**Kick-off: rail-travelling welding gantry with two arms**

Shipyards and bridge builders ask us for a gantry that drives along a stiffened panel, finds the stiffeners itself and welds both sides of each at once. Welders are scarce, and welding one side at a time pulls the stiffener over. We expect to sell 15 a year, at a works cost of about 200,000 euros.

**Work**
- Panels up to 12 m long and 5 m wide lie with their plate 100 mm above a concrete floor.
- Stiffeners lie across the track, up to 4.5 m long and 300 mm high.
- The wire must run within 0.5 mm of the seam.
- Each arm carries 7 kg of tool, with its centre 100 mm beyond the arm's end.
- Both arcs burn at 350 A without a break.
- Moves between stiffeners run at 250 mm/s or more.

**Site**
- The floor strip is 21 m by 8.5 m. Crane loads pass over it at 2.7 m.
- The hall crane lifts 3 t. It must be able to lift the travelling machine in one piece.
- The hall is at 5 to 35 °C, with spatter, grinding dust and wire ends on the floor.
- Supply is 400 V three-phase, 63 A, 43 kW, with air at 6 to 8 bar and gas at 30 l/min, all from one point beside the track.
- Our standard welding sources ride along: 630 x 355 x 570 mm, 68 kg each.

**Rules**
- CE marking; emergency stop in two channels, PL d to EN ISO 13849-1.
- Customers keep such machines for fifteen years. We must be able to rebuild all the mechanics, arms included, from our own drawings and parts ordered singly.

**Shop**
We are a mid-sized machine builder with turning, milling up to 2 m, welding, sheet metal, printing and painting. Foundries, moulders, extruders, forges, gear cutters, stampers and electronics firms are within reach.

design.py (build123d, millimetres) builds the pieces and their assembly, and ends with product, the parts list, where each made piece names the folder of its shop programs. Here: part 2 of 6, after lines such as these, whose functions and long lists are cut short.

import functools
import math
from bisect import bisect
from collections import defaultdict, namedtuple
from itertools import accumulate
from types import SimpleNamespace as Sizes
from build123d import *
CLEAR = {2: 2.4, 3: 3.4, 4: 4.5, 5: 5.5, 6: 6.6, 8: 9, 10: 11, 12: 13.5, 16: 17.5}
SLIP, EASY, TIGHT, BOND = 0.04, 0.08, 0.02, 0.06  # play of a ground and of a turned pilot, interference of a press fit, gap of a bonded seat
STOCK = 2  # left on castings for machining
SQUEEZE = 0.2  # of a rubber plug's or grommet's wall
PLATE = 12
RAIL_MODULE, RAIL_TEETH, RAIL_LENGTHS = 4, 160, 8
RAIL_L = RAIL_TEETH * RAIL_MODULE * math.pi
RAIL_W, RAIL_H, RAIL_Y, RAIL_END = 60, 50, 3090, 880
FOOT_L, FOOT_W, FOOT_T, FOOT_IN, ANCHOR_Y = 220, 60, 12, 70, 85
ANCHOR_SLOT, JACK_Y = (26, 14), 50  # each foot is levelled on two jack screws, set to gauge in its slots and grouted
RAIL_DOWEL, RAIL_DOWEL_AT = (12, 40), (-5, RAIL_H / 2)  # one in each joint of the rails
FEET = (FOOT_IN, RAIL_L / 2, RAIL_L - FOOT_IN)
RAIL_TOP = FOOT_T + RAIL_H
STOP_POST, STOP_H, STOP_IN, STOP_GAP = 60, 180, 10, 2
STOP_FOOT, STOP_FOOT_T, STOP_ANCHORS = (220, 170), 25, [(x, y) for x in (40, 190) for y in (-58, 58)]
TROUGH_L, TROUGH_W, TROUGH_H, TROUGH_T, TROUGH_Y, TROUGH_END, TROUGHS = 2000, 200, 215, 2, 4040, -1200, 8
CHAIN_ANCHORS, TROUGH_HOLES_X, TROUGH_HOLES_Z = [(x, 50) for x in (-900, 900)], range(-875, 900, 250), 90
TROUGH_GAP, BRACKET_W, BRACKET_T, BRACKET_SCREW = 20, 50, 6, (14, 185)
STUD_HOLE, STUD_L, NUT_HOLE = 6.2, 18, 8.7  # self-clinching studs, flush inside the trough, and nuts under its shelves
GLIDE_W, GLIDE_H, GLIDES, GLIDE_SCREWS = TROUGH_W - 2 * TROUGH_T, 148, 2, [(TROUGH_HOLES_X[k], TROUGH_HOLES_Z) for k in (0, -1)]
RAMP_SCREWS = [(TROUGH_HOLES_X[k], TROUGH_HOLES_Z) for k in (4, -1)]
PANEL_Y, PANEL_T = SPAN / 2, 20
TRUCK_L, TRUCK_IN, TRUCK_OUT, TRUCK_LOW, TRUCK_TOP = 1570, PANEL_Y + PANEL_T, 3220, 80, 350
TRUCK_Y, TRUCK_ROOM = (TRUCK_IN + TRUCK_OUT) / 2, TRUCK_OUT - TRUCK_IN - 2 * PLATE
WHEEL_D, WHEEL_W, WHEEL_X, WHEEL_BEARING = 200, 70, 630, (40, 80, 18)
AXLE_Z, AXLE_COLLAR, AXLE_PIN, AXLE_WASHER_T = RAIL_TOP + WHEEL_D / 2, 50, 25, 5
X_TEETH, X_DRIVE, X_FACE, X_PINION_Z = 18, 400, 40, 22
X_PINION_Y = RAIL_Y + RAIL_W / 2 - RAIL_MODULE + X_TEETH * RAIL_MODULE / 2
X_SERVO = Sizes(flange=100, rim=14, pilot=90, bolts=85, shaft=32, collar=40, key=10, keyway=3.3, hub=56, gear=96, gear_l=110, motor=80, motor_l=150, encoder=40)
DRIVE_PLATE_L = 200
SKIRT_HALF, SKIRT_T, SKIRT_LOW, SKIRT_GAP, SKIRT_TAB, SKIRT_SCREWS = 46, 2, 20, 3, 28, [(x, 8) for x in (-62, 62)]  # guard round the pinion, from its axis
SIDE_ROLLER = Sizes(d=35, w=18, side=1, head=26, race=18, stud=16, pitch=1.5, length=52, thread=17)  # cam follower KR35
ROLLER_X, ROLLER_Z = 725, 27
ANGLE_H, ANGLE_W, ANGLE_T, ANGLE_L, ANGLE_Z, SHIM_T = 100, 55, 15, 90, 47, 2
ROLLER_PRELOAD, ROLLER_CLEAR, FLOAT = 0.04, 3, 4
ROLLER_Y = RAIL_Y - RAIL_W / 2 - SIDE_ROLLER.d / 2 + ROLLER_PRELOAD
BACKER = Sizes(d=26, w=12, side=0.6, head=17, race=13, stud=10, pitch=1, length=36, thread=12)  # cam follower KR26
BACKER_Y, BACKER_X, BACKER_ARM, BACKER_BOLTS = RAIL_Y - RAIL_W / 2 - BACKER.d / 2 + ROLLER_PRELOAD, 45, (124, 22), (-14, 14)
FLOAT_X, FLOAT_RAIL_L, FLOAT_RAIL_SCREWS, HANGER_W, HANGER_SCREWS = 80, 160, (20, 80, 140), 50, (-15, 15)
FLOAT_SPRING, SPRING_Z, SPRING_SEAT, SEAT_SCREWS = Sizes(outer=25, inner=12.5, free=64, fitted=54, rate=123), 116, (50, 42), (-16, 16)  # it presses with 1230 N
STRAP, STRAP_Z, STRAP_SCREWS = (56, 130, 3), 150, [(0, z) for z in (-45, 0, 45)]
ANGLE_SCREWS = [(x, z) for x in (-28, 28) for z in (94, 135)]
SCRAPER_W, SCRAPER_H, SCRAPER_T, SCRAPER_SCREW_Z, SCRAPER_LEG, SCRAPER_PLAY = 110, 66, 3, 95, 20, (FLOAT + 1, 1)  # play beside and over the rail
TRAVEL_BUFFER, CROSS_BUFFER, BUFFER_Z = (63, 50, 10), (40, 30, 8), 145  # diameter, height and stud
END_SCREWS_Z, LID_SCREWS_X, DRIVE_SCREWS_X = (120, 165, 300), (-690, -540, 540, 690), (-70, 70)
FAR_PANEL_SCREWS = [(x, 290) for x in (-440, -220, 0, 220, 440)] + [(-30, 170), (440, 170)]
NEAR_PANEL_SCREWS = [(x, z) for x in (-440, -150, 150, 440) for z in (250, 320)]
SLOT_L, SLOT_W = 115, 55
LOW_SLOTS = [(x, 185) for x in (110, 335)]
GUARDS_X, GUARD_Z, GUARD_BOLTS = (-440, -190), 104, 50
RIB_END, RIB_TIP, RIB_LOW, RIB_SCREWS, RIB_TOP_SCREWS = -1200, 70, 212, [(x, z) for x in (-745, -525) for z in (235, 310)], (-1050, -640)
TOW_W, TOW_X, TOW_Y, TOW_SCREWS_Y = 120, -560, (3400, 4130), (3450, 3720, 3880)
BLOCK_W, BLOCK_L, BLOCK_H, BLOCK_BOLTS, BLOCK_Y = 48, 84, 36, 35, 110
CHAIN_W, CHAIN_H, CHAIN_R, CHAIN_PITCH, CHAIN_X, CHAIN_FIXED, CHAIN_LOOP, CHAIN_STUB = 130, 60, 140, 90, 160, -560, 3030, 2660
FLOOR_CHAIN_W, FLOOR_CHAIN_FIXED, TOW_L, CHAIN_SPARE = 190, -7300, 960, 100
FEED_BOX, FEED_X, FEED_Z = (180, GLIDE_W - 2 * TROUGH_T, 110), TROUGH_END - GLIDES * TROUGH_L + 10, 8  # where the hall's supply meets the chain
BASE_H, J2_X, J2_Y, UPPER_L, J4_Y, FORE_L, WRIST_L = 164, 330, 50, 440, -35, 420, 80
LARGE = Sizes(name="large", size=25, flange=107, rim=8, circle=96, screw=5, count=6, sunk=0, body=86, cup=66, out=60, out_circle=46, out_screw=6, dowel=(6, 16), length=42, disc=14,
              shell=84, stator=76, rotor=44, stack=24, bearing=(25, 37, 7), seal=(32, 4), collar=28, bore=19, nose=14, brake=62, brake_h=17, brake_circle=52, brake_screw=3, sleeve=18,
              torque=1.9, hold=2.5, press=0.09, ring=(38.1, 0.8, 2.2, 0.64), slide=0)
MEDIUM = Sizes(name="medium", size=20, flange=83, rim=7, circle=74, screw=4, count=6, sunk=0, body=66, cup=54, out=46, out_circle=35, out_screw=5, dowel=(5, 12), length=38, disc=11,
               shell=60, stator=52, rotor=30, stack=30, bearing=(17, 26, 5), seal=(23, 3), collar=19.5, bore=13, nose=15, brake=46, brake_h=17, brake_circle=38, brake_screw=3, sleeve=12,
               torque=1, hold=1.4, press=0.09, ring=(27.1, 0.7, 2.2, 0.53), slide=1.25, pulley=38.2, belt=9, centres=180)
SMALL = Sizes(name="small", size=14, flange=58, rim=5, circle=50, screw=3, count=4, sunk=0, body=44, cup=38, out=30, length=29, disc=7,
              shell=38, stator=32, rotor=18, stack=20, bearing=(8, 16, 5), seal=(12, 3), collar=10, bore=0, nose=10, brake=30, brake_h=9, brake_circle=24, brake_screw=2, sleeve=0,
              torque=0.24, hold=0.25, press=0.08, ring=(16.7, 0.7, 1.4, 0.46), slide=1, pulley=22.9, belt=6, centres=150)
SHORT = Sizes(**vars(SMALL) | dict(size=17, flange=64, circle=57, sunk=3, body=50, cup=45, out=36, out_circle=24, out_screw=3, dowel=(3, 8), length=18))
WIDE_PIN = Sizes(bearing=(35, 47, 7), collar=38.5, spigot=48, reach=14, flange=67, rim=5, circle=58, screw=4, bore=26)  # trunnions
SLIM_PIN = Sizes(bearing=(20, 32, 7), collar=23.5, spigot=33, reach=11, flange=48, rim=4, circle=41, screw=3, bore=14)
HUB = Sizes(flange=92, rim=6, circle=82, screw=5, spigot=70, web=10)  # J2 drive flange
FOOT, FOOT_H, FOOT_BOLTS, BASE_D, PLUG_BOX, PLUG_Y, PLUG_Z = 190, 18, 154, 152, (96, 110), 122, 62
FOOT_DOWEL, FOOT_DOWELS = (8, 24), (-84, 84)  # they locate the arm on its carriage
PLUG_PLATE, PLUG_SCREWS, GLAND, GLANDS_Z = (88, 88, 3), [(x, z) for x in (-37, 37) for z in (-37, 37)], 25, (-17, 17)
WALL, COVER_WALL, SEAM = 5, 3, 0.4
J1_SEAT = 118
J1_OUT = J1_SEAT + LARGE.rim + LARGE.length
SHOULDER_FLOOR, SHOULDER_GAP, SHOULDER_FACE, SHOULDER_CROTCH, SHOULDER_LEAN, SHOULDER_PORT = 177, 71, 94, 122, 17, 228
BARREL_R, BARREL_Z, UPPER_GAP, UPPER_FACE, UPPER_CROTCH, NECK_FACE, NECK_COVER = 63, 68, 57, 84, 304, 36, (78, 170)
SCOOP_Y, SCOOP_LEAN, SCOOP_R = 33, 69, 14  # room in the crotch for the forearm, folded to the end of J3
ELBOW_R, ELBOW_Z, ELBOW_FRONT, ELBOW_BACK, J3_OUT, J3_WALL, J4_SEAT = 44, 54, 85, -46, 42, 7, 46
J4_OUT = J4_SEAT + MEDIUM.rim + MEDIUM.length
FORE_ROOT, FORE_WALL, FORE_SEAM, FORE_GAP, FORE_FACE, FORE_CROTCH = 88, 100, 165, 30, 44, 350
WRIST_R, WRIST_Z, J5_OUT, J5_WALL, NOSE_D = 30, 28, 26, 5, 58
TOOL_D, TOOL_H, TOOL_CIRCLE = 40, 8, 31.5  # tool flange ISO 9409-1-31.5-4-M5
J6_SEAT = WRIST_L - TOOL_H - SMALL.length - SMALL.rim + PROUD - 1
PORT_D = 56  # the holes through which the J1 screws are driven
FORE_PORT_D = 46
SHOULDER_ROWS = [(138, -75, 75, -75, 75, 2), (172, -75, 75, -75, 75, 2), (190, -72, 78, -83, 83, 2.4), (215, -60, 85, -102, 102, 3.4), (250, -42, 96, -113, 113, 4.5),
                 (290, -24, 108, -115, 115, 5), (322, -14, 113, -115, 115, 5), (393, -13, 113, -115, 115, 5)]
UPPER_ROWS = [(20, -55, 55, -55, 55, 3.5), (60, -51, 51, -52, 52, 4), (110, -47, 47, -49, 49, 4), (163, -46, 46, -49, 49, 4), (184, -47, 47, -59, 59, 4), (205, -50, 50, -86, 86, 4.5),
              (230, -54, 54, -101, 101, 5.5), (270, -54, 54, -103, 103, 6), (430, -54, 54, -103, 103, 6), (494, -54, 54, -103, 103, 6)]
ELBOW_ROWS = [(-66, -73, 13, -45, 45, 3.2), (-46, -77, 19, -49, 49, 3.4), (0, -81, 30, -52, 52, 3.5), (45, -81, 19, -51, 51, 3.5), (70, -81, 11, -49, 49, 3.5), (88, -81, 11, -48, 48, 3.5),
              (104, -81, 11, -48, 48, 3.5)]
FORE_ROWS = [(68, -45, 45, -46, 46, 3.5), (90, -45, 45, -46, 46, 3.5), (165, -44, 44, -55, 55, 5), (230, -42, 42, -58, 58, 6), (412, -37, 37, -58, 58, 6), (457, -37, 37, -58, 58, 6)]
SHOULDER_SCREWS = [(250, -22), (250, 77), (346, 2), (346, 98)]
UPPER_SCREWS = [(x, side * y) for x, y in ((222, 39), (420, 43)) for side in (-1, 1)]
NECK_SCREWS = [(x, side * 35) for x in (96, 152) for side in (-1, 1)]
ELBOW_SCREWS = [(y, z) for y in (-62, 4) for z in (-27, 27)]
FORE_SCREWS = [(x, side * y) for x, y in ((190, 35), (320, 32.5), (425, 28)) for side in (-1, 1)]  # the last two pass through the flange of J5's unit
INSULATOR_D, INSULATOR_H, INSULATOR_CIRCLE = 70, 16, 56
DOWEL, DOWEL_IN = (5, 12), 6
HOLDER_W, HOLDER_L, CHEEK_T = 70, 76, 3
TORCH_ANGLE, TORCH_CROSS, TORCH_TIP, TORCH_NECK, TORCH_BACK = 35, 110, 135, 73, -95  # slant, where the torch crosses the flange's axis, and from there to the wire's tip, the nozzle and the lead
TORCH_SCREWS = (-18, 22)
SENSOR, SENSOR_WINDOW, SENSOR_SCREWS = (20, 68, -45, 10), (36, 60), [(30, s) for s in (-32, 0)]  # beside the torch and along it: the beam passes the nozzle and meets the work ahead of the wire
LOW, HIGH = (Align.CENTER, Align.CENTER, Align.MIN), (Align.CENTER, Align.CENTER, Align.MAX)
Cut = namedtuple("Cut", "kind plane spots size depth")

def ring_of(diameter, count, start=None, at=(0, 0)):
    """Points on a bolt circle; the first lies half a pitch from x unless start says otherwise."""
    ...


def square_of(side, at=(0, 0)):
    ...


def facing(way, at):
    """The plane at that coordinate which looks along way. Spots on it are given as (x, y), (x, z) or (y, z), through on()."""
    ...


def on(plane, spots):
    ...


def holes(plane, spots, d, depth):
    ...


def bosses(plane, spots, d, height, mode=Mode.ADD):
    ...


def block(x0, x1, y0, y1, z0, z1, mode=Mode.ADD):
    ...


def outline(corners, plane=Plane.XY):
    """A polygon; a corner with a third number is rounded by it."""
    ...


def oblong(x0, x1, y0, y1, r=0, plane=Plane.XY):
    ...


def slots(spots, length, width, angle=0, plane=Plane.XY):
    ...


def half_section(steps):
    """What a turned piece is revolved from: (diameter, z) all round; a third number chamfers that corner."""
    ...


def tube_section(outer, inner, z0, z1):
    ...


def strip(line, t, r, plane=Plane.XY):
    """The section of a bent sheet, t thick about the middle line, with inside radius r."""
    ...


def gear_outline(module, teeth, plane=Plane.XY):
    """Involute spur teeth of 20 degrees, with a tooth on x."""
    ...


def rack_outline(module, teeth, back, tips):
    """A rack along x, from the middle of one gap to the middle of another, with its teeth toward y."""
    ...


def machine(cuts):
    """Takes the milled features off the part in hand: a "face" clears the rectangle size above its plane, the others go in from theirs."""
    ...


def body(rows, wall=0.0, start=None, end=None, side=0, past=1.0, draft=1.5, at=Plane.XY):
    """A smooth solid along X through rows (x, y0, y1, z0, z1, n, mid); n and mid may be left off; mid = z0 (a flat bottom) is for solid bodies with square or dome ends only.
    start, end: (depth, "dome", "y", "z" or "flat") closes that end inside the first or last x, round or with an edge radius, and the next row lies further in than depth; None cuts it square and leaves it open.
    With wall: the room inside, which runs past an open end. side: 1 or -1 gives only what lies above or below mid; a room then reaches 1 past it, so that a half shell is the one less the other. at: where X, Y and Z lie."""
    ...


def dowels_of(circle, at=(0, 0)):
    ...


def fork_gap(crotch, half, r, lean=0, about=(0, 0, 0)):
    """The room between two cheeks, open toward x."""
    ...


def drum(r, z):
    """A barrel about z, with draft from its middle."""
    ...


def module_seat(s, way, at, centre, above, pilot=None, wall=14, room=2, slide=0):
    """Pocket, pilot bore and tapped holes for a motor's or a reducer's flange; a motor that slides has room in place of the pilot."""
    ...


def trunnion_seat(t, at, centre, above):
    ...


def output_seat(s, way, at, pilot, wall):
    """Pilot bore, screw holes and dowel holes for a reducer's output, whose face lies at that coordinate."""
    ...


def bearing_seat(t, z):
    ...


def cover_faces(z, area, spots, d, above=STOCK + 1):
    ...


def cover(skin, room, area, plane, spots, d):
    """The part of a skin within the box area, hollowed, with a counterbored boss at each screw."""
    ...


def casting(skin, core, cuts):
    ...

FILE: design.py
# ---- Base: z along J1, from the mounting face; the connector box looks along -y
def base_skin():
    with BuildPart() as p:
        extrude(oblong(-FOOT / 2, FOOT / 2, -FOOT / 2, FOOT / 2, 16, facing("+z", -STOCK)), FOOT_H + STOCK, taper=2)
        with Locations((0, 0, -STOCK)):
            Cone(BASE_D / 2 + 2, BASE_D / 2 - 1, BASE_H + 2 * STOCK, align=LOW)
        extrude(oblong(-PLUG_BOX[0] / 2 - 2, PLUG_BOX[0] / 2 + 2, -PLUG_Y - STOCK - 2, 0, 3.5, facing("+z", -STOCK)), PLUG_BOX[1] + STOCK, taper=1.2)
    return p.part


def base_core():
    with BuildPart() as p:
        revolve(half_section([(0, -STOCK), (BASE_D - 10, -STOCK), (BASE_D - 14, J1_SEAT - 18), (BASE_D - 26, J1_SEAT - 12), (LARGE.shell - 2 * STOCK, J1_SEAT - 12), (LARGE.shell - 2 * STOCK, J1_SEAT + STOCK),
                              (BASE_D - 24, J1_SEAT + STOCK), (BASE_D - 16, J1_SEAT + 6), (BASE_D - 16, BASE_H + STOCK), (0, BASE_H + STOCK)]), Axis.Z)
        extrude(oblong(-PLUG_BOX[0] / 2 + 7, PLUG_BOX[0] / 2 - 7, -PLUG_Y + 8, -40, 6, facing("+z", -STOCK)), PLUG_BOX[1] - 5)
    return p.part


BASE_CUTS = [Cut("face", facing("-z", 0), [], (-100, 100, -130, 100), STOCK + 1), Cut("tap", facing("-z", 0), square_of(FOOT_BOLTS), 10, FOOT_H),
             Cut("ream", facing("-z", 0), [(x, 0) for x in FOOT_DOWELS], FOOT_DOWEL[0] - TIGHT, FOOT_DOWEL[1] / 2 + 1),
             Cut("face", facing("+z", BASE_H), [], (-80, 80, -80, 80), STOCK + 1), *module_seat(LARGE, "+z", J1_SEAT, (0, 0), STOCK + 1),
             Cut("face", facing("-y", -PLUG_Y), [], (-55, 55, -5, 115), 5), Cut("pocket", facing("-y", -PLUG_Y), [(0, PLUG_Z)], 70, 10),
             Cut("tap", facing("-y", -PLUG_Y), [(x, PLUG_Z + z) for x, z in PLUG_SCREWS], 4, 10)]


def make_arm_base():
    return casting(base_skin(), base_core(), BASE_CUTS)


def make_connector_plate():
    w, h, t = PLUG_PLATE
    with BuildPart() as p:
        extrude(oblong(-w / 2, w / 2, -h / 2, h / 2, 5), t)
        holes(facing("+z", t), PLUG_SCREWS, CLEAR[4], t)
        holes(facing("+z", t), [(0, z) for z in GLANDS_Z], GLAND + 0.5, t)
    return p.part


def make_connector():
    """Keyed circular socket with its plug."""
    with BuildPart() as p:
        revolve(half_section([(0, -12), (GLAND, -12), (GLAND, 0), (32, 0), (32, 4), (28, 4), (28, 28), (23, 40), (0, 40)]), Axis.Z)
    return p.part


def make_connector_nut():
    with BuildPart() as p:
        with BuildSketch():
            RegularPolygon(14, 6, major_radius=False)
            Circle(GLAND / 2, mode=Mode.SUBTRACT)
        extrude(amount=5)
    return p.part


# ---- Shoulder: in the arm's frame
@functools.cache
def shoulder_body(wall=0):
    return body(SHOULDER_ROWS, wall, start=(22, "dome"), end=(BARREL_R, "z"))


def shoulder_core():
    j2, seat = (J2_X, J2_Y), BARREL_Z + WIDE_PIN.reach
    with BuildPart() as p:
        add(shoulder_body(WALL))
        add(fork_gap(-SHOULDER_CROTCH - WALL - 1, SHOULDER_GAP + WALL + 1, 22, SHOULDER_LEAN, (*j2, 0)), mode=Mode.SUBTRACT)
        block(100, SHOULDER_FLOOR, -100, 100, -100, 100, Mode.SUBTRACT)
        bosses(facing("+z", 0), [j2], HUB.flange, seat + STOCK, Mode.SUBTRACT)
        bosses(facing("-z", 0), [j2], WIDE_PIN.flange, seat + STOCK, Mode.SUBTRACT)
        for way, at in (("+z", SHOULDER_GAP), ("-z", -SHOULDER_GAP)):
            bosses(facing(way, at), SHOULDER_SCREWS, 12, 50, Mode.SUBTRACT)
        add(fork_gap(-SHOULDER_CROTCH, SHOULDER_GAP, 16, SHOULDER_LEAN, (*j2, 0)))
        bosses(facing("+x", SHOULDER_PORT - 20), [(0, 0)], PORT_D + 12, 20, Mode.SUBTRACT)
        bosses(facing("+x", SHOULDER_FLOOR + 1), [(0, 0)], PORT_D, 56)
        bosses(facing("+z", 0), [j2], HUB.spigot - 2 * STOCK, SHOULDER_FACE)
        bosses(facing("-z", 0), [j2], WIDE_PIN.spigot - 2 * STOCK, SHOULDER_FACE)
        block(100, BASE_H + 1 - STOCK, -100, 100, -100, 100)
        bosses(facing("+x", 150), [(0, 0)], 24, 40)
        for side in (1, -1):
            block(100, 420, -100, 150, side * (SHOULDER_FACE + STOCK), side * 130)
    return p.part


SHOULDER_CUTS = [Cut("face", facing("-x", BASE_H + 1), [], (-80, 80, -80, 80), STOCK + 1), *output_seat(LARGE, "-x", J1_OUT, J1_OUT - BASE_H - 1, SHOULDER_FLOOR - J1_OUT),
                 *cover_faces(SHOULDER_FACE, (190, 400, -70, 120), SHOULDER_SCREWS, 4),
                 Cut("pocket", facing("+z", SHOULDER_FACE), [(J2_X, J2_Y)], HUB.flange + 1, SHOULDER_FACE - BARREL_Z - WIDE_PIN.reach),
                 Cut("bore", facing("+z", BARREL_Z + WIDE_PIN.reach), [(J2_X, J2_Y)], HUB.spigot, WIDE_PIN.reach),
                 Cut("tap", facing("+z", BARREL_Z + WIDE_PIN.reach), ring_of(HUB.circle, 6, at=(J2_X, J2_Y)), HUB.screw, WIDE_PIN.reach),
                 Cut("ream", facing("+z", BARREL_Z + WIDE_PIN.reach), dowels_of(HUB.circle, (J2_X, J2_Y)), DOWEL[0] - TIGHT, DOWEL_IN + 1),
                 *trunnion_seat(WIDE_PIN, BARREL_Z + WIDE_PIN.reach, (J2_X, J2_Y), STOCK + 1)]


def make_shoulder():
    return casting(shoulder_body(), shoulder_core(), SHOULDER_CUTS)


@functools.cache
def make_shoulder_cover():
    return cover(shoulder_body(), shoulder_body(COVER_WALL), (100, 420, -100, 150, SHOULDER_FACE, 130), facing("+z", SHOULDER_FACE), SHOULDER_SCREWS, 4)


def make_shoulder_harness_cover():
    with BuildPart() as p:
        add(make_shoulder_cover())
        mirror(about=Plane.XY, mode=Mode.REPLACE)
    return p.part


# ---- Upper arm: from J2
J2_SEAT, J3_SEAT = BARREL_Z - LARGE.length - LARGE.rim, J3_OUT + MEDIUM.length - MEDIUM.rim
J3_AT, J3_MOTOR = (UPPER_L, 0), (UPPER_L - MEDIUM.centres, 0)


@functools.cache
def upper_body(wall=0):
    return body(UPPER_ROWS, wall, end=(UPPER_ROWS[-1][2], "z"))


def upper_skin():
    with BuildPart() as p:
        add(upper_body())
        add(drum(BARREL_R, BARREL_Z))
    return p.part


def upper_core():
    scoop = (SCOOP_LEAN, (UPPER_CROTCH, SCOOP_Y, 0))
    with BuildPart() as p:
        add(upper_body(WALL))
        add(fork_gap(UPPER_CROTCH - WALL, UPPER_GAP + WALL, 31), mode=Mode.SUBTRACT)
        add(fork_gap(-WALL, UPPER_GAP + WALL, SCOOP_R + WALL, *scoop), mode=Mode.SUBTRACT)
        bosses(facing("+z", J2_SEAT - 12), [(0, 0)], 2 * BARREL_R - 4, 70, Mode.SUBTRACT)
        bosses(facing("+z", UPPER_GAP), [J3_AT], MEDIUM.flange, J3_SEAT + STOCK - UPPER_GAP, Mode.SUBTRACT)
        block(J3_MOTOR[0] - 48, UPPER_CROTCH + 2, -60, 60, J3_SEAT - 10, J3_SEAT + STOCK, Mode.SUBTRACT)
        bosses(facing("-z", -UPPER_GAP), [J3_AT], WIDE_PIN.flange, ELBOW_Z + WIDE_PIN.reach + STOCK - UPPER_GAP, Mode.SUBTRACT)
        for way, side in (("+z", 1), ("-z", -1)):
            bosses(facing(way, side * (UPPER_GAP + 2)), UPPER_SCREWS, 12, 50, Mode.SUBTRACT)
            bosses(facing(way, side * (NECK_FACE - 16)), NECK_SCREWS, 10, 40, Mode.SUBTRACT)
        add(fork_gap(UPPER_CROTCH, UPPER_GAP, 26))
        add(fork_gap(0, UPPER_GAP, SCOOP_R, *scoop))
        revolve(half_section([(0, -BARREL_Z - 1), (WIDE_PIN.bearing[1] - 8, -BARREL_Z - 1), (WIDE_PIN.bearing[1] - 8, 9 - BARREL_Z), (2 * BARREL_R - 22, 9 - BARREL_Z), (2 * BARREL_R - 14, 13 - BARREL_Z),
                              (2 * BARREL_R - 14, J2_SEAT - 14), (LARGE.shell - 2 * STOCK, J2_SEAT - 11), (LARGE.shell - 2 * STOCK, J2_SEAT + STOCK), (LARGE.flange + 4, J2_SEAT + STOCK),
                              (LARGE.flange + 4, BARREL_Z + 1), (0, BARREL_Z + 1)]), Axis.Z)
        bosses(facing("+z", 0), [J3_AT], MEDIUM.body - 2 * STOCK, UPPER_FACE)
        bosses(facing("+z", 0), [J3_MOTOR], MEDIUM.shell - 2 * STOCK, UPPER_FACE)
        bosses(facing("-z", 0), [J3_AT], WIDE_PIN.spigot - 2 * STOCK, UPPER_FACE)
        for side in (1, -1):
            block(180, 520, -70, 70, side * (UPPER_FACE + STOCK), side * 120)
            block(NECK_COVER[0] - SEAM, NECK_COVER[1] + SEAM, -70, 70, side * (NECK_FACE + STOCK), side * 70)
    return p.part


UPPER_CUTS = [*cover_faces(UPPER_FACE, (190, 500, -60, 60), UPPER_SCREWS, 4), *cover_faces(NECK_FACE, (NECK_COVER[0] - 1.5, NECK_COVER[1] + 1.5, -60, 60), NECK_SCREWS, 4, 20),
              *module_seat(LARGE, "+z", J2_SEAT, (0, 0), STOCK + 1), *bearing_seat(WIDE_PIN, BARREL_Z),
              *module_seat(MEDIUM, "+z", J3_SEAT, J3_AT, UPPER_FACE - J3_SEAT, MEDIUM.body, 17, 1), *module_seat(MEDIUM, "+z", J3_SEAT, J3_MOTOR, UPPER_FACE - J3_SEAT, wall=11, room=1, slide=MEDIUM.slide),
              *trunnion_seat(WIDE_PIN, ELBOW_Z + WIDE_PIN.reach, J3_AT, STOCK + 1)]


def make_upper_arm():
    return casting(upper_skin(), upper_core(), UPPER_CUTS)


def make_belt_cover():
    return cover(upper_body(), upper_body(COVER_WALL), (180, 520, -70, 70, UPPER_FACE, 120), facing("+z", UPPER_FACE), UPPER_SCREWS, 4)


def make_neck_cover():
    return cover(upper_body(), upper_body(COVER_WALL), (NECK_COVER[0] - 1, NECK_COVER[1] + 1, -70, 70, NECK_FACE, 70), facing("+z", NECK_FACE), NECK_SCREWS, 4)


# ---- Elbow: from J3, x along the forearm
@functools.cache
def elbow_body(wall=0):
    return body(ELBOW_ROWS, wall, start=(16, "dome"), end=(14, "dome"))


def elbow_skin():
    with BuildPart() as p:
        add(elbow_body())
        add(drum(ELBOW_R, ELBOW_Z))
    return p.part


def elbow_core():
    j4 = [(J4_Y, 0)]
    with BuildPart() as p:
        add(elbow_body(WALL))
        block(J4_SEAT - 11, 120, -100, 60, -60, 60, Mode.SUBTRACT)
        bosses(facing("+z", J3_OUT - J3_WALL), [(0, 0)], MEDIUM.body + 12, 30, Mode.SUBTRACT)
        bosses(facing("-z", 10 - ELBOW_Z), [(0, 0)], 60, 20, Mode.SUBTRACT)
        bosses(facing("-x", ELBOW_BACK + 16), ELBOW_SCREWS, 14, 40, Mode.SUBTRACT)
        bosses(facing("-z", J3_OUT - J3_WALL), [(0, 0)], 2 * ELBOW_R - 14, J3_OUT - J3_WALL + ELBOW_Z - 10.5)
        bosses(facing("+z", J3_OUT + 2 + STOCK), [(0, 0)], MEDIUM.body + 2 - 2 * STOCK, 12)
        bosses(facing("-z", 0), [(0, 0)], WIDE_PIN.bearing[1] - 8, ELBOW_Z + 1)
        bosses(facing("+z", 0), [(0, 0)], 20, ELBOW_Z + 1)
        bosses(facing("+x", J4_SEAT - 14), j4, MEDIUM.shell - 2 * STOCK, 30)
        bosses(facing("+x", J4_SEAT + STOCK), j4, MEDIUM.flange - 2, 50)
        block(ELBOW_FRONT + STOCK, 130, -100, 60, -60, 60)
        block(-90, ELBOW_BACK - STOCK, -100, 60, -60, 60)
    return p.part


ELBOW_CUTS = [Cut("pocket", facing("+z", ELBOW_Z), [(0, 0)], MEDIUM.body + 2, ELBOW_Z - J3_OUT - 2), *output_seat(MEDIUM, "+z", J3_OUT, 2, J3_WALL), *bearing_seat(WIDE_PIN, ELBOW_Z),
              Cut("face", facing("+x", ELBOW_FRONT), [], (-85, 15, -50, 50), STOCK + 1), *module_seat(MEDIUM, "+x", J4_SEAT, (J4_Y, 0), ELBOW_FRONT - J4_SEAT, wall=12, room=1),
              Cut("face", facing("-x", ELBOW_BACK), [], (-85, 25, -50, 50), STOCK + 1), Cut("tap", facing("-x", ELBOW_BACK), ELBOW_SCREWS, 4, 12)]


def make_elbow():
    return casting(elbow_skin(), elbow_core(), ELBOW_CUTS)


def make_elbow_cover():
    return cover(elbow_body(), elbow_body(COVER_WALL), (-90, ELBOW_BACK, -100, 60, -60, 60), facing("-x", ELBOW_BACK), ELBOW_SCREWS, 4)


# ---- Forearm: x along J4, from the elbow
J5_SEAT, J5_AT, J5_MOTOR = J5_OUT + SHORT.length - SHORT.rim, (FORE_L, 0), (FORE_L - SMALL.centres, 0)


@functools.cache
def fore_body(wall=0):
    return body(FORE_ROWS, wall, start=(16, "dome"), end=(FORE_ROWS[-1][2], "z"))


def fore_core(wall=WALL - 1):
    with BuildPart() as p:
        add(fore_body(wall))
        add(fork_gap(FORE_CROTCH - WALL - 1, FORE_GAP + WALL - 1, 10), mode=Mode.SUBTRACT)
        block(40, FORE_WALL, -60, 60, -70, 70, Mode.SUBTRACT)
        bosses(facing("+z", FORE_GAP + 1), [J5_AT], SHORT.flange + 4, J5_SEAT + STOCK - FORE_GAP - 1, Mode.SUBTRACT)
        block(J5_MOTOR[0] - 33, J5_MOTOR[0] + 33, -60, 60, J5_SEAT - 8, J5_SEAT + STOCK, Mode.SUBTRACT)
        bosses(facing("-z", -FORE_GAP - 1), [J5_AT], SLIM_PIN.flange, WRIST_Z + SLIM_PIN.reach + STOCK - FORE_GAP - 1, Mode.SUBTRACT)
        for way, side in (("+z", 1), ("-z", -1)):
            bosses(facing(way, side * (FORE_GAP + 2)), FORE_SCREWS, 10, 40, Mode.SUBTRACT)
        add(fork_gap(FORE_CROTCH, FORE_GAP, 4))
        bosses(facing("+x", FORE_CROTCH - 12), [(0, 0)], FORE_PORT_D, 16)
        bosses(facing("+z", 0), [J5_AT], SHORT.body - 2 * STOCK, FORE_FACE + 4)
        bosses(facing("+z", 0), [J5_MOTOR], SMALL.shell - 2 * STOCK, FORE_FACE + 4)
        bosses(facing("-z", 0), [J5_AT], SLIM_PIN.spigot - 2 * STOCK, FORE_FACE + 4)
        block(40, FORE_ROOT - STOCK, -60, 60, -70, 70)
        bosses(facing("+x", 80), [(0, 0)], 18, 30)
        for side in (1, -1):
            block(FORE_SEAM + STOCK, 480, -60, 60, side * (FORE_FACE + STOCK), side * 70)
    return p.part


FORE_CUTS = [Cut("face", facing("-x", FORE_ROOT), [], (-50, 50, -50, 50), STOCK + 1), *output_seat(MEDIUM, "-x", J4_OUT, J4_OUT - FORE_ROOT, FORE_WALL - J4_OUT),
             *cover_faces(FORE_FACE, (FORE_SEAM, 465, -50, 50), FORE_SCREWS[:-2], 3, 16),
             *(Cut("tap", facing(way, side * FORE_FACE), FORE_SCREWS[-2:], 3, FORE_FACE - FORE_GAP) for way, side in (("+z", 1), ("-z", -1))),
             *module_seat(SHORT, "+z", J5_SEAT, J5_AT, FORE_FACE - J5_SEAT, SHORT.body, 10, 1), *module_seat(SMALL, "+z", J5_SEAT, J5_MOTOR, FORE_FACE - J5_SEAT, wall=9, room=1, slide=SMALL.slide),
             *trunnion_seat(SLIM_PIN, WRIST_Z + SLIM_PIN.reach, J5_AT, FORE_FACE - WRIST_Z - SLIM_PIN.reach)]


def make_forearm():
    return casting(fore_body(), fore_core(), FORE_CUTS)


def make_forearm_cover():
    return cover(fore_body(), fore_body(COVER_WALL), (FORE_SEAM + SEAM, 480, -60, 60, FORE_FACE, 70), facing("+z", FORE_FACE), FORE_SCREWS, 3)


# ---- Wrist: from J5, x along J6
def wrist_skin():
    with BuildPart() as p:
        add(drum(WRIST_R, WRIST_Z))
        with Locations(facing("+x", 0)):
            Cone(NOSE_D / 2 - 2, NOSE_D / 2, J6_SEAT + STOCK + 1, align=LOW)
        end = J6_SEAT + STOCK
        extrude(outline([(-40, -40), (end, -40), (end + 0.9, 0), (end, 40), (-40, 40)], Plane.XZ), 40, both=True, mode=Mode.INTERSECT)  # draft on the end
    return p.part


def wrist_core():
    with BuildPart() as p:
        bosses(facing("-z", J5_OUT - J5_WALL), [(0, 0)], 2 * WRIST_R - 14, J5_OUT - J5_WALL + WRIST_Z - 9)
        bosses(facing("-z", 0), [(0, 0)], SLIM_PIN.bearing[1] - 7, WRIST_Z + 1)
        bosses(facing("+x", 0), [(0, 0)], SMALL.shell - 2 * STOCK, J6_SEAT + STOCK + 1)
    return p.part


WRIST_CUTS = [*output_seat(SHORT, "+z", J5_OUT, WRIST_Z - J5_OUT, J5_WALL), *bearing_seat(SLIM_PIN, WRIST_Z), Cut("face", facing("+x", J6_SEAT), [], (-32, 32, -32, 32), STOCK + 1),
              Cut("bore", facing("+x", J6_SEAT), [(0, 0)], SMALL.shell, 36), Cut("tap", facing("+x", J6_SEAT), ring_of(SMALL.circle, SMALL.count), SMALL.screw, 10)]


def make_wrist():
    return casting(wrist_skin(), wrist_core(), WRIST_CUTS)


# ================================================================ Torch: z out of the tool flange, the torch leaning toward x
HOLDER_Z = INSULATOR_H + PLATE
TORCH_AT = Pos(0, 0, TORCH_CROSS) * Rot(0, TORCH_ANGLE, 0)
TORCH_SPOTS = [tuple((TORCH_AT * Pos(x, 0, s)).position)[::2] for x, s in [(0, s) for s in TORCH_SCREWS] + SENSOR_SCREWS]
HOLDER_SPOTS = [(x, INSULATOR_H + PLATE / 2) for x in (-30, 30)]
INSULATOR_CUTS = [Cut(kind, facing("+z", INSULATOR_H), ring_of(circle, 4), d, depth)
                  for kind, circle, d, depth in (("hole", TOOL_CIRCLE, CLEAR[5], INSULATOR_H), ("counterbore", TOOL_CIRCLE, 9.5, 6), ("tap", INSULATOR_CIRCLE, 5, INSULATOR_H + 3))]
INSULATOR_CUTS += [Cut("hole", facing("+z", INSULATOR_H), [(TOOL_CIRCLE / 2, 0)], DOWEL[0] + 0.1, INSULATOR_H)]


def make_insulator():
    with BuildPart() as p:
        revolve(half_section([(12.5, 0), (TOOL_D, 0), (TOOL_D, -3, 0.5), (INSULATOR_D, -3, 1), (INSULATOR_D, INSULATOR_H, 0.5), (12.5, INSULATOR_H)]), Axis.Z)
        machine(INSULATOR_CUTS)
    return p.part


def make_torch_plate():
    with BuildPart() as p:
        extrude(oblong(-HOLDER_L / 2, HOLDER_L / 2, -HOLDER_W / 2, HOLDER_W / 2, 2), PLATE)
        holes(facing("+z", PLATE), ring_of(INSULATOR_CIRCLE, 4), CLEAR[5], PLATE)
        for way, at in (("+y", HOLDER_W / 2), ("-y", -HOLDER_W / 2)):
            holes(facing(way, at), [(x, PLATE / 2) for x, _ in HOLDER_SPOTS], 4, 13)
    return p.part


def make_torch_cheek():
    with BuildPart() as p:
        extrude(outline([(-62, INSULATOR_H, 6), (38, INSULATOR_H, 4), (38, 100, 8), (34, 140, 6), (10, 150, 6), (-62, 44, 10)]), CHEEK_T)
        holes(facing("+z", CHEEK_T), HOLDER_SPOTS + TORCH_SPOTS, CLEAR[4], CHEEK_T)
    return p.part


def make_torch():
    """Straight machine torch in its insulated clamp block; z along the wire, from where it crosses the flange's axis. Its lead comes in straight from behind, past the torch plate."""
    with BuildPart() as p:
        revolve(half_section([(0, TORCH_BACK), (26, TORCH_BACK, 2), (26, TORCH_NECK - 34), (18, TORCH_NECK - 28), (18, TORCH_NECK), (12, TORCH_NECK), (12, TORCH_NECK + 10), (0, TORCH_NECK + 10)]), Axis.Z)
        block(-17, 17, -HOLDER_W / 2, HOLDER_W / 2, TORCH_SCREWS[0] - 10, TORCH_SCREWS[1] + 10)
        for way, at in (("+y", HOLDER_W / 2), ("-y", -HOLDER_W / 2)):
            holes(facing(way, at), [(0, s) for s in TORCH_SCREWS], 4, 12)
    return p.part


def make_gas_nozzle():
    with BuildPart() as p:
        revolve(half_section([(0, TORCH_NECK + 11), (12, TORCH_NECK + 11), (12, TORCH_NECK), (23, TORCH_NECK, 1), (23, TORCH_NECK + 30), (17, TORCH_TIP - 10), (14, TORCH_TIP - 10), (19, TORCH_NECK + 30),
                              (19, TORCH_NECK + 16), (7, TORCH_NECK + 16), (7, TORCH_TIP - 11), (1.2, TORCH_TIP - 10), (1.2, TORCH_TIP), (0, TORCH_TIP)]), Axis.Z)
    return p.part


def make_seam_sensor():
    """In the torch's frame."""
    with BuildPart() as p:
        extrude(oblong(*SENSOR, 3, Plane.XZ), HOLDER_W / 2, both=True)
        for way, at in (("+y", HOLDER_W / 2), ("-y", -HOLDER_W / 2)):
            holes(facing(way, at), SENSOR_SCREWS, 4, 12)
        block(*SENSOR_WINDOW, -8, 8, SENSOR[3] - 2, SENSOR[3], Mode.SUBTRACT)
    return p.part


# ================================================================ Track
def edge_holes(way, at, spots, d=6, depth=20):
    """Tapped holes in the edge of a plate."""
    if spots:
        holes(facing(way, at), [(s, PLATE / 2) for s in spots], d, depth)


def through(spots, d, t=PLATE):
    holes(facing("+z", t), spots, d, t)


def sunk(spots, d, t, way):
    """Holes for countersunk screws."""
    with Locations(*on(facing(way, t * (way == "+z")), spots)):
        CounterSinkHole(CLEAR[d] / 2, 1.12 * d, t, 90)


def make_rack_rail():
    """Left soft, so that it stays straight: its flanks bear 430 MPa at the rated force."""
    with BuildPart() as p:
        extrude(rack_outline(RAIL_MODULE, RAIL_TEETH, -RAIL_W / 2, RAIL_W / 2), RAIL_H, dir=(0, 0, 1))
        holes(facing("-z", 0), [(x, 0) for x in FEET], 10, 26)
        for way, at, fit in (("-x", 0, -TIGHT), ("+x", RAIL_L, TIGHT)):
            holes(facing(way, at), [RAIL_DOWEL_AT], RAIL_DOWEL[0] + fit, RAIL_DOWEL[1] / 2 + 3)
    return p.part


def make_rail_foot():
    with BuildPart() as p:
        extrude(oblong(-FOOT_W / 2, FOOT_W / 2, -FOOT_L / 2, FOOT_L / 2, 8), FOOT_T)
        extrude(slots([(0, -ANCHOR_Y), (0, ANCHOR_Y)], *ANCHOR_SLOT, 90), FOOT_T, mode=Mode.SUBTRACT)  # for concrete screws with heads 6 high, which the pinion passes over
        through([(0, -JACK_Y), (0, JACK_Y)], 10, FOOT_T)
        sunk([(0, 0)], 10, FOOT_T, "-z")
    return p.part


def make_end_stop():
    """Stands 23 kN: the portal at full speed, with its drives still pushing."""
    with BuildPart() as p:
        extrude(oblong(0, STOP_POST, -STOP_POST / 2, STOP_POST / 2), STOP_H)
    return p.part


def make_stop_foot():
    with BuildPart() as p:
        extrude(oblong(0, STOP_FOOT[0], -STOP_FOOT[1] / 2, STOP_FOOT[1] / 2, 8), STOP_FOOT_T)
        through(STOP_ANCHORS, CLEAR[12], STOP_FOOT_T)
    return p.part


TROUGH_STUDS = [(side * (TROUGH_L / 2 - BRACKET_SCREW[0]), BRACKET_SCREW[1]) for side in (-1, 1)]


def make_trough_side():
    """Two of them, foot to foot, are one length of the trough."""
    half = (TROUGH_W - TROUGH_T) / 2
    with BuildPart() as p:
        extrude(strip([(TROUGH_GAP / 2, TROUGH_T / 2), (half, TROUGH_T / 2), (half, TROUGH_H)], TROUGH_T, 2.5, Plane.YZ), TROUGH_L / 2 - 1, both=True)
        through(CHAIN_ANCHORS, CLEAR[10], TROUGH_T)
        holes(facing("+y", TROUGH_W / 2), [(x, TROUGH_HOLES_Z) for x in TROUGH_HOLES_X], CLEAR[6], TROUGH_T)
        holes(facing("+y", TROUGH_W / 2), TROUGH_STUDS, STUD_HOLE, TROUGH_T)
    return p.part


def make_clinch_stud():
    """Its head, which sinks flush into the sheet, is drawn as a collar."""
    collar = STUD_HOLE + EASY
    with BuildPart() as p:
        revolve(half_section([(0, 0), (collar, 0), (collar, TROUGH_T), (6, TROUGH_T), (6, STUD_L, 0.5), (0, STUD_L)]), Axis.Z)
    return p.part


def make_clinch_nut():
    with BuildPart() as p:
        revolve(half_section([(6, -0.9), (NUT_HOLE, -0.9), (NUT_HOLE, 0), (11, 0), (11, 4), (6, 4)]), Axis.Z)
    return p.part


def make_trough_bracket():
    """Anchored outside each joint of the trough, whose inside stays smooth for the chain; the trough's studs drop into its slots."""
    wall, t = TROUGH_W / 2, BRACKET_T
    with BuildPart() as p:
        extrude(strip([(wall + 60, t / 2), (wall + t / 2, t / 2), (wall + t / 2, TROUGH_H)], t, 8, Plane.YZ), BRACKET_W / 2, both=True)
        through([(0, wall + 42)], CLEAR[10], t)
        x, z = BRACKET_SCREW
        extrude(slots([(-x, TROUGH_H), (x, TROUGH_H)], 2 * (TROUGH_H - z) + CLEAR[6], CLEAR[6], 90, Plane.XZ.offset(-wall)), -t, mode=Mode.SUBTRACT)
    return p.part


def make_glide_shelf():
    """Carries the chain's upper run where there is no lower run under it."""
    half, top = (GLIDE_W - TROUGH_T) / 2, GLIDE_H - TROUGH_T / 2
    with BuildPart() as p:
        extrude(strip([(-half, 3), (-half, top), (half, top), (half, 3)], TROUGH_T, 2.5, Plane.YZ), TROUGH_L / 2 - 1, both=True)
        for way, side in (("+y", 1), ("-y", -1)):
            holes(facing(way, side * GLIDE_W / 2), [(x, z - TROUGH_T) for x, z in GLIDE_SCREWS], NUT_HOLE, TROUGH_T)
    return p.part


RAMP_ANGLE = math.degrees(math.atan((GLIDE_H - CHAIN_H) / TROUGH_L))
RAMP_AT = Pos(0, 0, TROUGH_T + (GLIDE_H + CHAIN_H) / 2) * Rot(0, -RAMP_ANGLE, 0)  # the middle of the ramp's top, in its length of trough


def make_glide_ramp():
    """Leads the upper run from the top of the lower run onto the glide shelves."""
    half, top = (GLIDE_W - TROUGH_T) / 2, -TROUGH_T / 2
    with BuildPart() as p:
        extrude(strip([(-half, -GLIDE_H), (-half, top), (half, top), (half, -GLIDE_H)], TROUGH_T, 2.5, Plane.YZ), TROUGH_L / 2 - 7, both=True)
        with Locations(RAMP_AT.inverse() * Pos(0, 0, TROUGH_T + 3)):
            Box(2 * TROUGH_L, TROUGH_W, TROUGH_H, align=HIGH, mode=Mode.SUBTRACT)
        spots = [(RAMP_AT.inverse() * Pos(x, 0, z)).position for x, z in RAMP_SCREWS]
        holes(facing("+y", GLIDE_W / 2), [(spot.X, spot.Z) for spot in spots], NUT_HOLE, GLIDE_W)
    return p.part


def chain(line, width, r, pitch, screws):
    """An energy chain along a line in x and z."""
    with BuildLine(Plane.XZ) as path:
        FilletPolyline(*line, radius=r - 1)
    run = path.wire()
    count = round(run.length / pitch)
    with BuildPart() as p:
        extrude(strip(line, CHAIN_H, r - 1 - CHAIN_H / 2, Plane.XZ), width / 2, both=True)
        extrude(strip(line, CHAIN_H - 16, r + 7 - CHAIN_H / 2, Plane.XZ), width / 2 - 10, both=True, mode=Mode.SUBTRACT)
        with Locations(*(Plane(run @ (k / count), run % (k / count), (0, 1, 0)) for k in range(2, count - 1))):
            Box(0.55 * pitch, CHAIN_H + 10, width - 20, mode=Mode.SUBTRACT)
        for plane, spots, d in screws:
            holes(plane, spots, d, 8)
    return p.part


CHAIN_BOLTS = (-40, 40)

LOWER_RUN_Z, UPPER_RUN_Z, TOW_Z = TROUGH_T + CHAIN_H / 2, TROUGH_T + GLIDE_H + CHAIN_H / 2, TRUCK_TOP - PLATE - CHAIN_H / 2
RAIL_START, OVERHANG = RAIL_END - RAIL_LENGTHS * RAIL_L, TRUCK_L / 2 + TRAVEL_BUFFER[1] - STOP_GAP - STOP_IN
X_RANGE = [round(RAIL_START + OVERHANG, 1), RAIL_END - OVERHANG]
FLOOR_CHAIN_LOOP = round(TOW_X + X_RANGE[0] / 2 - TOW_L - CHAIN_SPARE)  # the loop goes half as far as the portal, and at the far buffers is still ahead of the tow links
RAMP_TOP, GLIDING_Z = TROUGH_END - GLIDES * TROUGH_L, LOWER_RUN_Z + CHAIN_H + 1
FLOOR_RUN = [(FLOOR_CHAIN_FIXED + 40, LOWER_RUN_Z), (FLOOR_CHAIN_LOOP, LOWER_RUN_Z), (FLOOR_CHAIN_LOOP, UPPER_RUN_Z), (FLOOR_CHAIN_LOOP + 250, UPPER_RUN_Z), (FLOOR_CHAIN_LOOP + 950, GLIDING_Z),
             (RAMP_TOP - TROUGH_L, GLIDING_Z), (RAMP_TOP, UPPER_RUN_Z), (TROUGH_END + 40, UPPER_RUN_Z)]
TOW_RUN = [(TOW_X - TOW_L, UPPER_RUN_Z), (TOW_X - 200, TOW_Z), (TOW_X + TOW_W / 2, TOW_Z)]
BEAM_RUN = [(CHAIN_FIXED - 30, CHAIN_H / 2), (CHAIN_LOOP + CHAIN_R, CHAIN_H / 2), (CHAIN_LOOP + CHAIN_R, CHAIN_H / 2 + 2 * CHAIN_R), (CHAIN_STUB, CHAIN_H / 2 + 2 * CHAIN_R)]


def make_floor_chain():
    """Its end is open on top, where the cables go up into the tow links."""
    with BuildPart() as p:
        add(chain(FLOOR_RUN, FLOOR_CHAIN_W, GLIDE_H / 2, 1.5 * CHAIN_PITCH, [(facing("-z", TROUGH_T), [(FLOOR_CHAIN_FIXED, side * CHAIN_ANCHORS[0][1]) for side in (-1, 1)], CLEAR[10])]))
        block(TOW_RUN[0][0] - CHAIN_SPARE, FLOOR_RUN[-1][0], 10 - FLOOR_CHAIN_W / 2, FLOOR_CHAIN_W / 2 - 10, UPPER_RUN_Z, UPPER_RUN_Z + CHAIN_H, Mode.SUBTRACT)
    return p.part


def make_tow_links():
    """The floor chain's last links, which go with the portal."""
    with BuildPart() as p:
        add(chain(TOW_RUN, FLOOR_CHAIN_W, GLIDE_H / 2, CHAIN_PITCH, [(facing("+z", TOW_Z + CHAIN_H / 2), [(TOW_X, y) for y in CHAIN_BOLTS], 6)]))
        split(bisect_by=Plane.XY.offset(UPPER_RUN_Z + CHAIN_H / 2 + 1))
    return p.part


def make_feed_box():
    """x from the face where the chain's cables come in; the last two screws of the glide shelf hold it."""
    l, w, h = FEED_BOX
    with BuildPart() as p:
        extrude(oblong(0, l, -w / 2, w / 2, 8), h)
        block(25, l - 3, 12 - w / 2, w / 2 - 12, 3, h - 3, Mode.SUBTRACT)
        for way, side in (("+y", 1), ("-y", -1)):
            holes(facing(way, side * w / 2), [(TROUGH_END - (GLIDES - 0.5) * TROUGH_L + GLIDE_SCREWS[0][0] - FEED_X, TROUGH_HOLES_Z - FEED_Z)], 6, 10)
    return p.part


def make_grommet(d):
    outside, inside = d + 5 * SQUEEZE, d - 5 * (1 - SQUEEZE)
    with BuildPart() as p:
        revolve(half_section([(inside, 2), (d + 6, 2, 1), (d + 6, 0), (outside, 0), (outside, -6, 1), (inside, -6)]), Axis.Z)
    return p.part


def make_slot_grommet():
    """Lines the slot through panel and truck that the safety scanners' leads take."""
    with BuildPart() as p:
        for more, mode in ((5 * SQUEEZE, Mode.ADD), (5 * SQUEEZE - 5, Mode.SUBTRACT)):
            extrude(slots([(0, 0)], SLOT_L + more, SLOT_W + more), -PANEL_T - PLATE, mode=mode)
    return p.part


def make_beam_chain():
    """x along the beam."""
    spots = [(CHAIN_FIXED, y) for y in CHAIN_BOLTS]
    return chain(BEAM_RUN, CHAIN_W, CHAIN_R, CHAIN_PITCH, [(facing("-z", 0), spots, CLEAR[6]), (facing("+z", CHAIN_H), spots, 13)])


def make_chain_end():
    """The link that goes with the carriage and grips the cables; it hangs from z = 0."""
    with BuildPart() as p:
        extrude(oblong(-CHAIN_W / 2, CHAIN_W / 2, -CHAIN_H, 0, 3, Plane.XZ), CHAIN_PITCH / 3, both=True)
        block(10 - CHAIN_W / 2, CHAIN_W / 2 - 10, -CHAIN_PITCH, CHAIN_PITCH, 8 - CHAIN_H, -8, Mode.SUBTRACT)
        holes(facing("+z", 0), [(x, 0) for x in CHAIN_BOLTS], 6, 8)
    return p.part


# ================================================================ Trucks
END_X = TRUCK_L / 2 - PLATE
TRUCK_SCREWS = [(side * (END_X + PLATE / 2), z) for side in (-1, 1) for z in END_SCREWS_Z] + [(x, TRUCK_TOP - PLATE / 2) for x in LID_SCREWS_X]
DRIVE_SCREWS = [(X_DRIVE + x, TRUCK_LOW + PLATE / 2) for x in DRIVE_SCREWS_X]
AXLES = [(side * WHEEL_X, AXLE_Z) for side in (-1, 1)]
ROLLER_SCREWS = [(side * ROLLER_X + x, z) for side in (-1, 1) for x, z in ANGLE_SCREWS]
GUARD_SCREWS = [(x + side * GUARD_BOLTS / 2, GUARD_Z) for x in GUARDS_X for side in (-1, 1)]
RAIL_OFF, PINION_OFF = RAIL_Y - TRUCK_Y, X_PINION_Y - TRUCK_Y
SCRAPER_SCREWS = [(RAIL_OFF + y, SCRAPER_SCREW_Z) for y in (-35, 35)]
DRIVE_TOP = TRUCK_LOW + PLATE
HANGER_ENDS = [(X_DRIVE + side * FLOAT_X + x, DRIVE_TOP + BLOCK_H + PLATE / 2) for side in (-1, 1) for x in HANGER_SCREWS]
SEAT_OFF, BACKER_OFF = FLOAT_SPRING.fitted + PLATE / 2 - TRUCK_ROOM / 2, BACKER_Y - TRUCK_Y


def make_truck_side(inner, near):
    with BuildPart() as p:
        extrude(oblong(-TRUCK_L / 2, TRUCK_L / 2, TRUCK_LOW, TRUCK_TOP, 3), PLATE)
        through(TRUCK_SCREWS + (HANGER_ENDS if near else DRIVE_SCREWS), CLEAR[6])
        through(AXLES, AXLE_PIN)
        if inner:
            through((NEAR_PANEL_SCREWS if near else FAR_PANEL_SCREWS) + ROLLER_SCREWS, 8)
        if inner and near:
            through([(X_DRIVE, SPRING_Z)] + [(x, STRAP_Z + z) for x, z in STRAP_SCREWS], 6)
        elif inner:
            through(GUARD_SCREWS, CLEAR[6])
            extrude(slots(LOW_SLOTS, SLOT_L, SLOT_W), PLATE, mode=Mode.SUBTRACT)
        elif not near:
            through(RIB_SCREWS, 10)
    return p.part


def make_truck_strap():
    w, h, t = STRAP
    with BuildPart() as p:
        extrude(oblong(-w / 2, w / 2, -h / 2, h / 2, 3), t)
        through(STRAP_SCREWS, CLEAR[6], t)
    return p.part


def make_truck_end():
    with BuildPart() as p:
        extrude(oblong(-TRUCK_ROOM / 2, TRUCK_ROOM / 2, TRUCK_LOW, TRUCK_TOP), PLATE)
        through(SCRAPER_SCREWS, 6)
        through([(RAIL_OFF, BUFFER_Z)], TRAVEL_BUFFER[2])
        for way, side in (("+x", 1), ("-x", -1)):
            edge_holes(way, side * TRUCK_ROOM / 2, END_SCREWS_Z)
    return p.part


def make_truck_lid():
    with BuildPart() as p:
        extrude(oblong(-END_X, END_X, -TRUCK_ROOM / 2, TRUCK_ROOM / 2), PLATE)
        half = X_SERVO.flange / 2 + FLOAT + 2
        extrude(oblong(X_DRIVE - half, X_DRIVE + half, PINION_OFF - half, TRUCK_ROOM, 6), PLATE, mode=Mode.SUBTRACT)
        for way, side in (("+y", 1), ("-y", -1)):
            edge_holes(way, side * TRUCK_ROOM / 2, LID_SCREWS_X)
    return p.part


def make_drive_plate(floating, pilot=X_SERVO.pilot):
    """The servo is screwed on from above, and lifts out with its pinion through the pilot bore."""
    half = TRUCK_ROOM / 2 - FLOAT * floating
    with BuildPart() as p:
        extrude(oblong(-DRIVE_PLATE_L / 2, DRIVE_PLATE_L / 2, -half, half), PLATE)
        through([(0, PINION_OFF)], pilot)
        through(square_of(X_SERVO.bolts, (0, PINION_OFF)), 8)
        through([(x, PINION_OFF + y) for x, y in SKIRT_SCREWS], 6)
        if floating:
            through([(side * FLOAT_X, y - FLOAT_RAIL_L / 2) for side in (-1, 1) for y in FLOAT_RAIL_SCREWS], 6)
            through([(x, SEAT_OFF) for x in SEAT_SCREWS], CLEAR[6])
            through([(x, BACKER_OFF) for x in BACKER_BOLTS], CLEAR[8])
        else:
            for way, side in (("+y", 1), ("-y", -1)):
                edge_holes(way, side * half, DRIVE_SCREWS_X)
    return p.part


def make_pinion_guard():
    """From the pinion's axis and the drive plate's underside, y away from the rack."""
    t, r, wall, low = SKIRT_T, 2.5, SKIRT_HALF + SKIRT_T / 2, SKIRT_LOW - TRUCK_LOW
    rack = RAIL_Y + RAIL_W / 2 + SKIRT_GAP - X_PINION_Y
    with BuildPart() as p:
        extrude(strip([(-wall, rack), (-wall, wall), (wall, wall), (wall, rack)], t, r, Plane.XY.offset(low)), -low - t - r, dir=(0, 0, 1))
        for side in (-1, 1):
            tab = [(side * wall, low / 2), (side * wall, -t / 2), (side * (wall + SKIRT_TAB), -t / 2)]
            extrude(strip(tab, t, r, Plane.XZ.offset(-rack)), SKIRT_HALF - 8 - rack, dir=(0, 1, 0))
        holes(facing("+z", 0), SKIRT_SCREWS, CLEAR[6], t)
    return p.part


def make_drive_hanger():
    """Spans the truck and holds one of the floating drive's guide blocks."""
    with BuildPart() as p:
        extrude(oblong(-HANGER_W / 2, HANGER_W / 2, -TRUCK_ROOM / 2, TRUCK_ROOM / 2), PLATE)
        through(square_of(BLOCK_BOLTS), CLEAR[6])
        for way, side in (("+y", 1), ("-y", -1)):
            edge_holes(way, side * TRUCK_ROOM / 2, HANGER_SCREWS)
    return p.part


def make_backing_arm(packer=False):
    """Carries the two backing rollers."""
    half, wide = BACKER_ARM[0] / 2 - 3 * PLATE * packer, BACKER_ARM[1] / 2
    with BuildPart() as p:
        extrude(oblong(-half, half, -wide, wide, 3), PLATE)
        through([(x, 0) for x in BACKER_BOLTS], CLEAR[8] if packer else 8)
        if not packer:
            through([(-BACKER_X, 0), (BACKER_X, 0)], BACKER.stud)
    return p.part


def make_spring_seat():
    """A screw's head in it, and one in the truck's side, centre the spring."""
    w, h = SPRING_SEAT
    with BuildPart() as p:
        extrude(oblong(-w / 2, w / 2, DRIVE_TOP, DRIVE_TOP + h), PLATE)
        through([(0, SPRING_Z)], 6)
        edge_holes("-y", DRIVE_TOP, SEAT_SCREWS)
    return p.part


def make_float_spring():
    with BuildPart() as p:
        revolve(tube_section(FLOAT_SPRING.outer, FLOAT_SPRING.inner, 0, FLOAT_SPRING.fitted), Axis.Z)
    return p.part


WHEEL_IN, WHEEL_SEAT, AXLE_SEAT = RAIL_Y - WHEEL_W / 2 - TRUCK_IN - PLATE, WHEEL_BEARING[1] - TIGHT, WHEEL_BEARING[0] + TIGHT / 2


def make_wheel():
    seat, wide = WHEEL_SEAT, WHEEL_BEARING[2]
    with BuildPart() as p:
        revolve(half_section([(seat, 0, 1), (WHEEL_D, 0, 2), (WHEEL_D, WHEEL_W, 2), (seat, WHEEL_W, 1), (seat, WHEEL_W - wide), (seat - 10, WHEEL_W - wide), (seat - 10, wide), (seat, wide)]), Axis.Z)
    return p.part


def make_axle():
    seat, pin, end = AXLE_SEAT, AXLE_PIN - SLIP, PLATE - 1
    with BuildPart() as p:
        revolve(half_section([(0, -end), (pin, -end, 1), (pin, 0), (seat, 0, 1), (seat, WHEEL_IN + WHEEL_W), (AXLE_COLLAR, WHEEL_IN + WHEEL_W), (AXLE_COLLAR, TRUCK_ROOM, 1), (pin, TRUCK_ROOM),
                              (pin, TRUCK_ROOM + end, 1), (0, TRUCK_ROOM + end)]), Axis.Z)
        holes(facing("-z", -end), [(0, 0)], 12, 30)
        holes(facing("+z", TRUCK_ROOM + end), [(0, 0)], 12, 30)
    return p.part


def make_wheel_spacer():
    """A little short, so that the axle's screws don't clamp the bearings through their balls."""
    bore, length = WHEEL_BEARING[0] + 0.3, WHEEL_IN - 0.3
    with BuildPart() as p:
        revolve(half_section([(bore, 0), (AXLE_COLLAR, 0, 0.5), (AXLE_COLLAR, length, 0.5), (bore, length)]), Axis.Z)
    return p.part


def make_axle_washer():
    """DIN 6340, 13: hardened and thick, as it spans the axle's hole."""
    with BuildPart() as p:
        revolve(tube_section(35, 13, 0, AXLE_WASHER_T), Axis.Z)
    return p.part


def make_roller_bracket():
    """x along the rail, y toward it from the shim, z up."""
    with BuildPart() as p:
        extrude(outline([(-ANGLE_T, 0), (ANGLE_W - ANGLE_T, 0), (ANGLE_W - ANGLE_T, ANGLE_T), (0, ANGLE_T), (0, ANGLE_H), (-ANGLE_T, ANGLE_H)], Plane.YZ), ANGLE_L / 2, both=True)
        holes(facing("-y", -ANGLE_T), [(x, z - ANGLE_Z) for x, z in ANGLE_SCREWS], CLEAR[8], ANGLE_T)
        through([(0, ROLLER_Y - TRUCK_IN + SHIM_T)], SIDE_ROLLER.stud, ANGLE_T)
    return p.part


def make_roller_shim(t):
    """On the guided truck it is the middle one of a set from 1 to 3 mm, which sets the pinion's mesh."""
    with BuildPart() as p:
        extrude(oblong(-ANGLE_L / 2, ANGLE_L / 2, TRUCK_LOW, ANGLE_Z + ANGLE_H, 3), t)
        through(ANGLE_SCREWS, CLEAR[8], t)
    return p.part


def make_roller_stud(s):
    shank, thread, top = s.stud - TIGHT, s.length - s.thread, s.w + 2 * s.side
    with BuildPart() as p:
        revolve(half_section([(0, 0), (s.head, 0), (s.head, s.side), (s.race, s.side), (s.race, top - s.side), (s.head, top - s.side), (s.head, top), (shank, top), (shank, thread), (s.stud, thread),
                              (s.stud, s.length, 1), (0, s.length)]), Axis.Z)
    return p.part


def make_roller(s):
    bore, low, high = s.race + 0.06, s.side + 0.05, s.side + s.w - 0.05
    with BuildPart() as p:
        revolve(half_section([(bore, low), (s.d, low, 0.6), (s.d, high, 0.6), (bore, high)]), Axis.Z)
    return p.part


def make_scraper():
    """Pushes slag and wire ends off the rail ahead of the wheel."""
    low, half = RAIL_TOP - SCRAPER_LEG, RAIL_W / 2 + SCRAPER_PLAY[0]
    with BuildPart() as p:
        extrude(oblong(RAIL_OFF - SCRAPER_W / 2, RAIL_OFF + SCRAPER_W / 2, low, low + SCRAPER_H, 3), SCRAPER_T)
        block(RAIL_OFF - half, RAIL_OFF + half, low, RAIL_TOP + SCRAPER_PLAY[1], 0, SCRAPER_T, Mode.SUBTRACT)
        through(SCRAPER_SCREWS, CLEAR[6], SCRAPER_T)
    return p.part


def make_buffer(d, height, stud):
    with BuildPart() as p:
        revolve(half_section([(0, -PLATE), (stud, -PLATE), (stud, 0), (d, 0), (d, height, d / 10), (0, height)]), Axis.Z)
    return p.part


def make_servo(s, angled):
    """Braked servo motor on its planetary gearbox, from the mounting face; the angled one's motor lies along -x."""
    half, top = s.motor / 2, s.rim + s.gear_l
    start = Plane(origin=(-half, 0, top), x_dir=(0, 1, 0), z_dir=(-1, 0, 0)) if angled else Plane.XY.offset(top)
    with BuildPart() as p:
        extrude(oblong(-s.flange / 2, s.flange / 2, -s.flange / 2, s.flange / 2, 6), s.rim)
        bosses(Plane.XY, [(0, 0)], s.gear, top)
        bosses(facing("-z", 0), [(0, 0)], s.pilot - SLIP, 6)
        if angled:
            block(-half, half, -half, half, top - half, top + half)
        extrude(oblong(-half, half, -half, half, 12, start), s.motor_l)
        with Locations(start.offset(s.motor_l)):
            Cylinder(half - 6, s.encoder / (1 + angled), align=LOW)
        holes(facing("-z", 0), square_of(s.bolts), 6 if angled else CLEAR[8], s.rim)
        holes(facing("-z", -6), [(0, 0)], s.collar + 0.06, 56)
    return p.part


def make_servo_shaft(s, reach, face):
    """The gearbox is ordered with a shaft that reaches the rack; with its key, DIN 6885."""
    with BuildPart() as p:
        revolve(half_section([(0, 49.9), (s.collar, 49.9), (s.collar, face - reach), (s.shaft - TIGHT, face - reach), (s.shaft - TIGHT, -reach, 0.8), (0, -reach)]), Axis.Z)
        block(0, key_top(s), -s.key / 2 + 0.02, s.key / 2 - 0.02, 2 - reach, face - reach - 1)
    return p.part


HUB_H = 14


def key_top(s):
    return s.shaft / 2 + s.keyway - 0.3


def pinion_blank(s, module, teeth, face):
    return half_section([(s.shaft, 0, 0.5), (module * (teeth + 2), 0), (module * (teeth + 2), face), (s.hub, face), (s.hub, face + HUB_H, 0.5), (s.shaft, face + HUB_H, 0.5)])


def make_pinion(s, module, teeth, face):
    with BuildPart() as p:
        revolve(pinion_blank(s, module, teeth, face), Axis.Z)
        with BuildSketch() as gaps:
            Circle(module * teeth)
            add(gear_outline(module, teeth), mode=Mode.SUBTRACT)
        extrude(gaps.sketch, face, mode=Mode.SUBTRACT)
        block(0, s.shaft / 2 + s.keyway, -s.key / 2, s.key / 2, 0, face + HUB_H, Mode.SUBTRACT)
        holes(facing("+x", s.hub / 2), [(0, face + HUB_H / 2)], 5, 10)
    return p.part
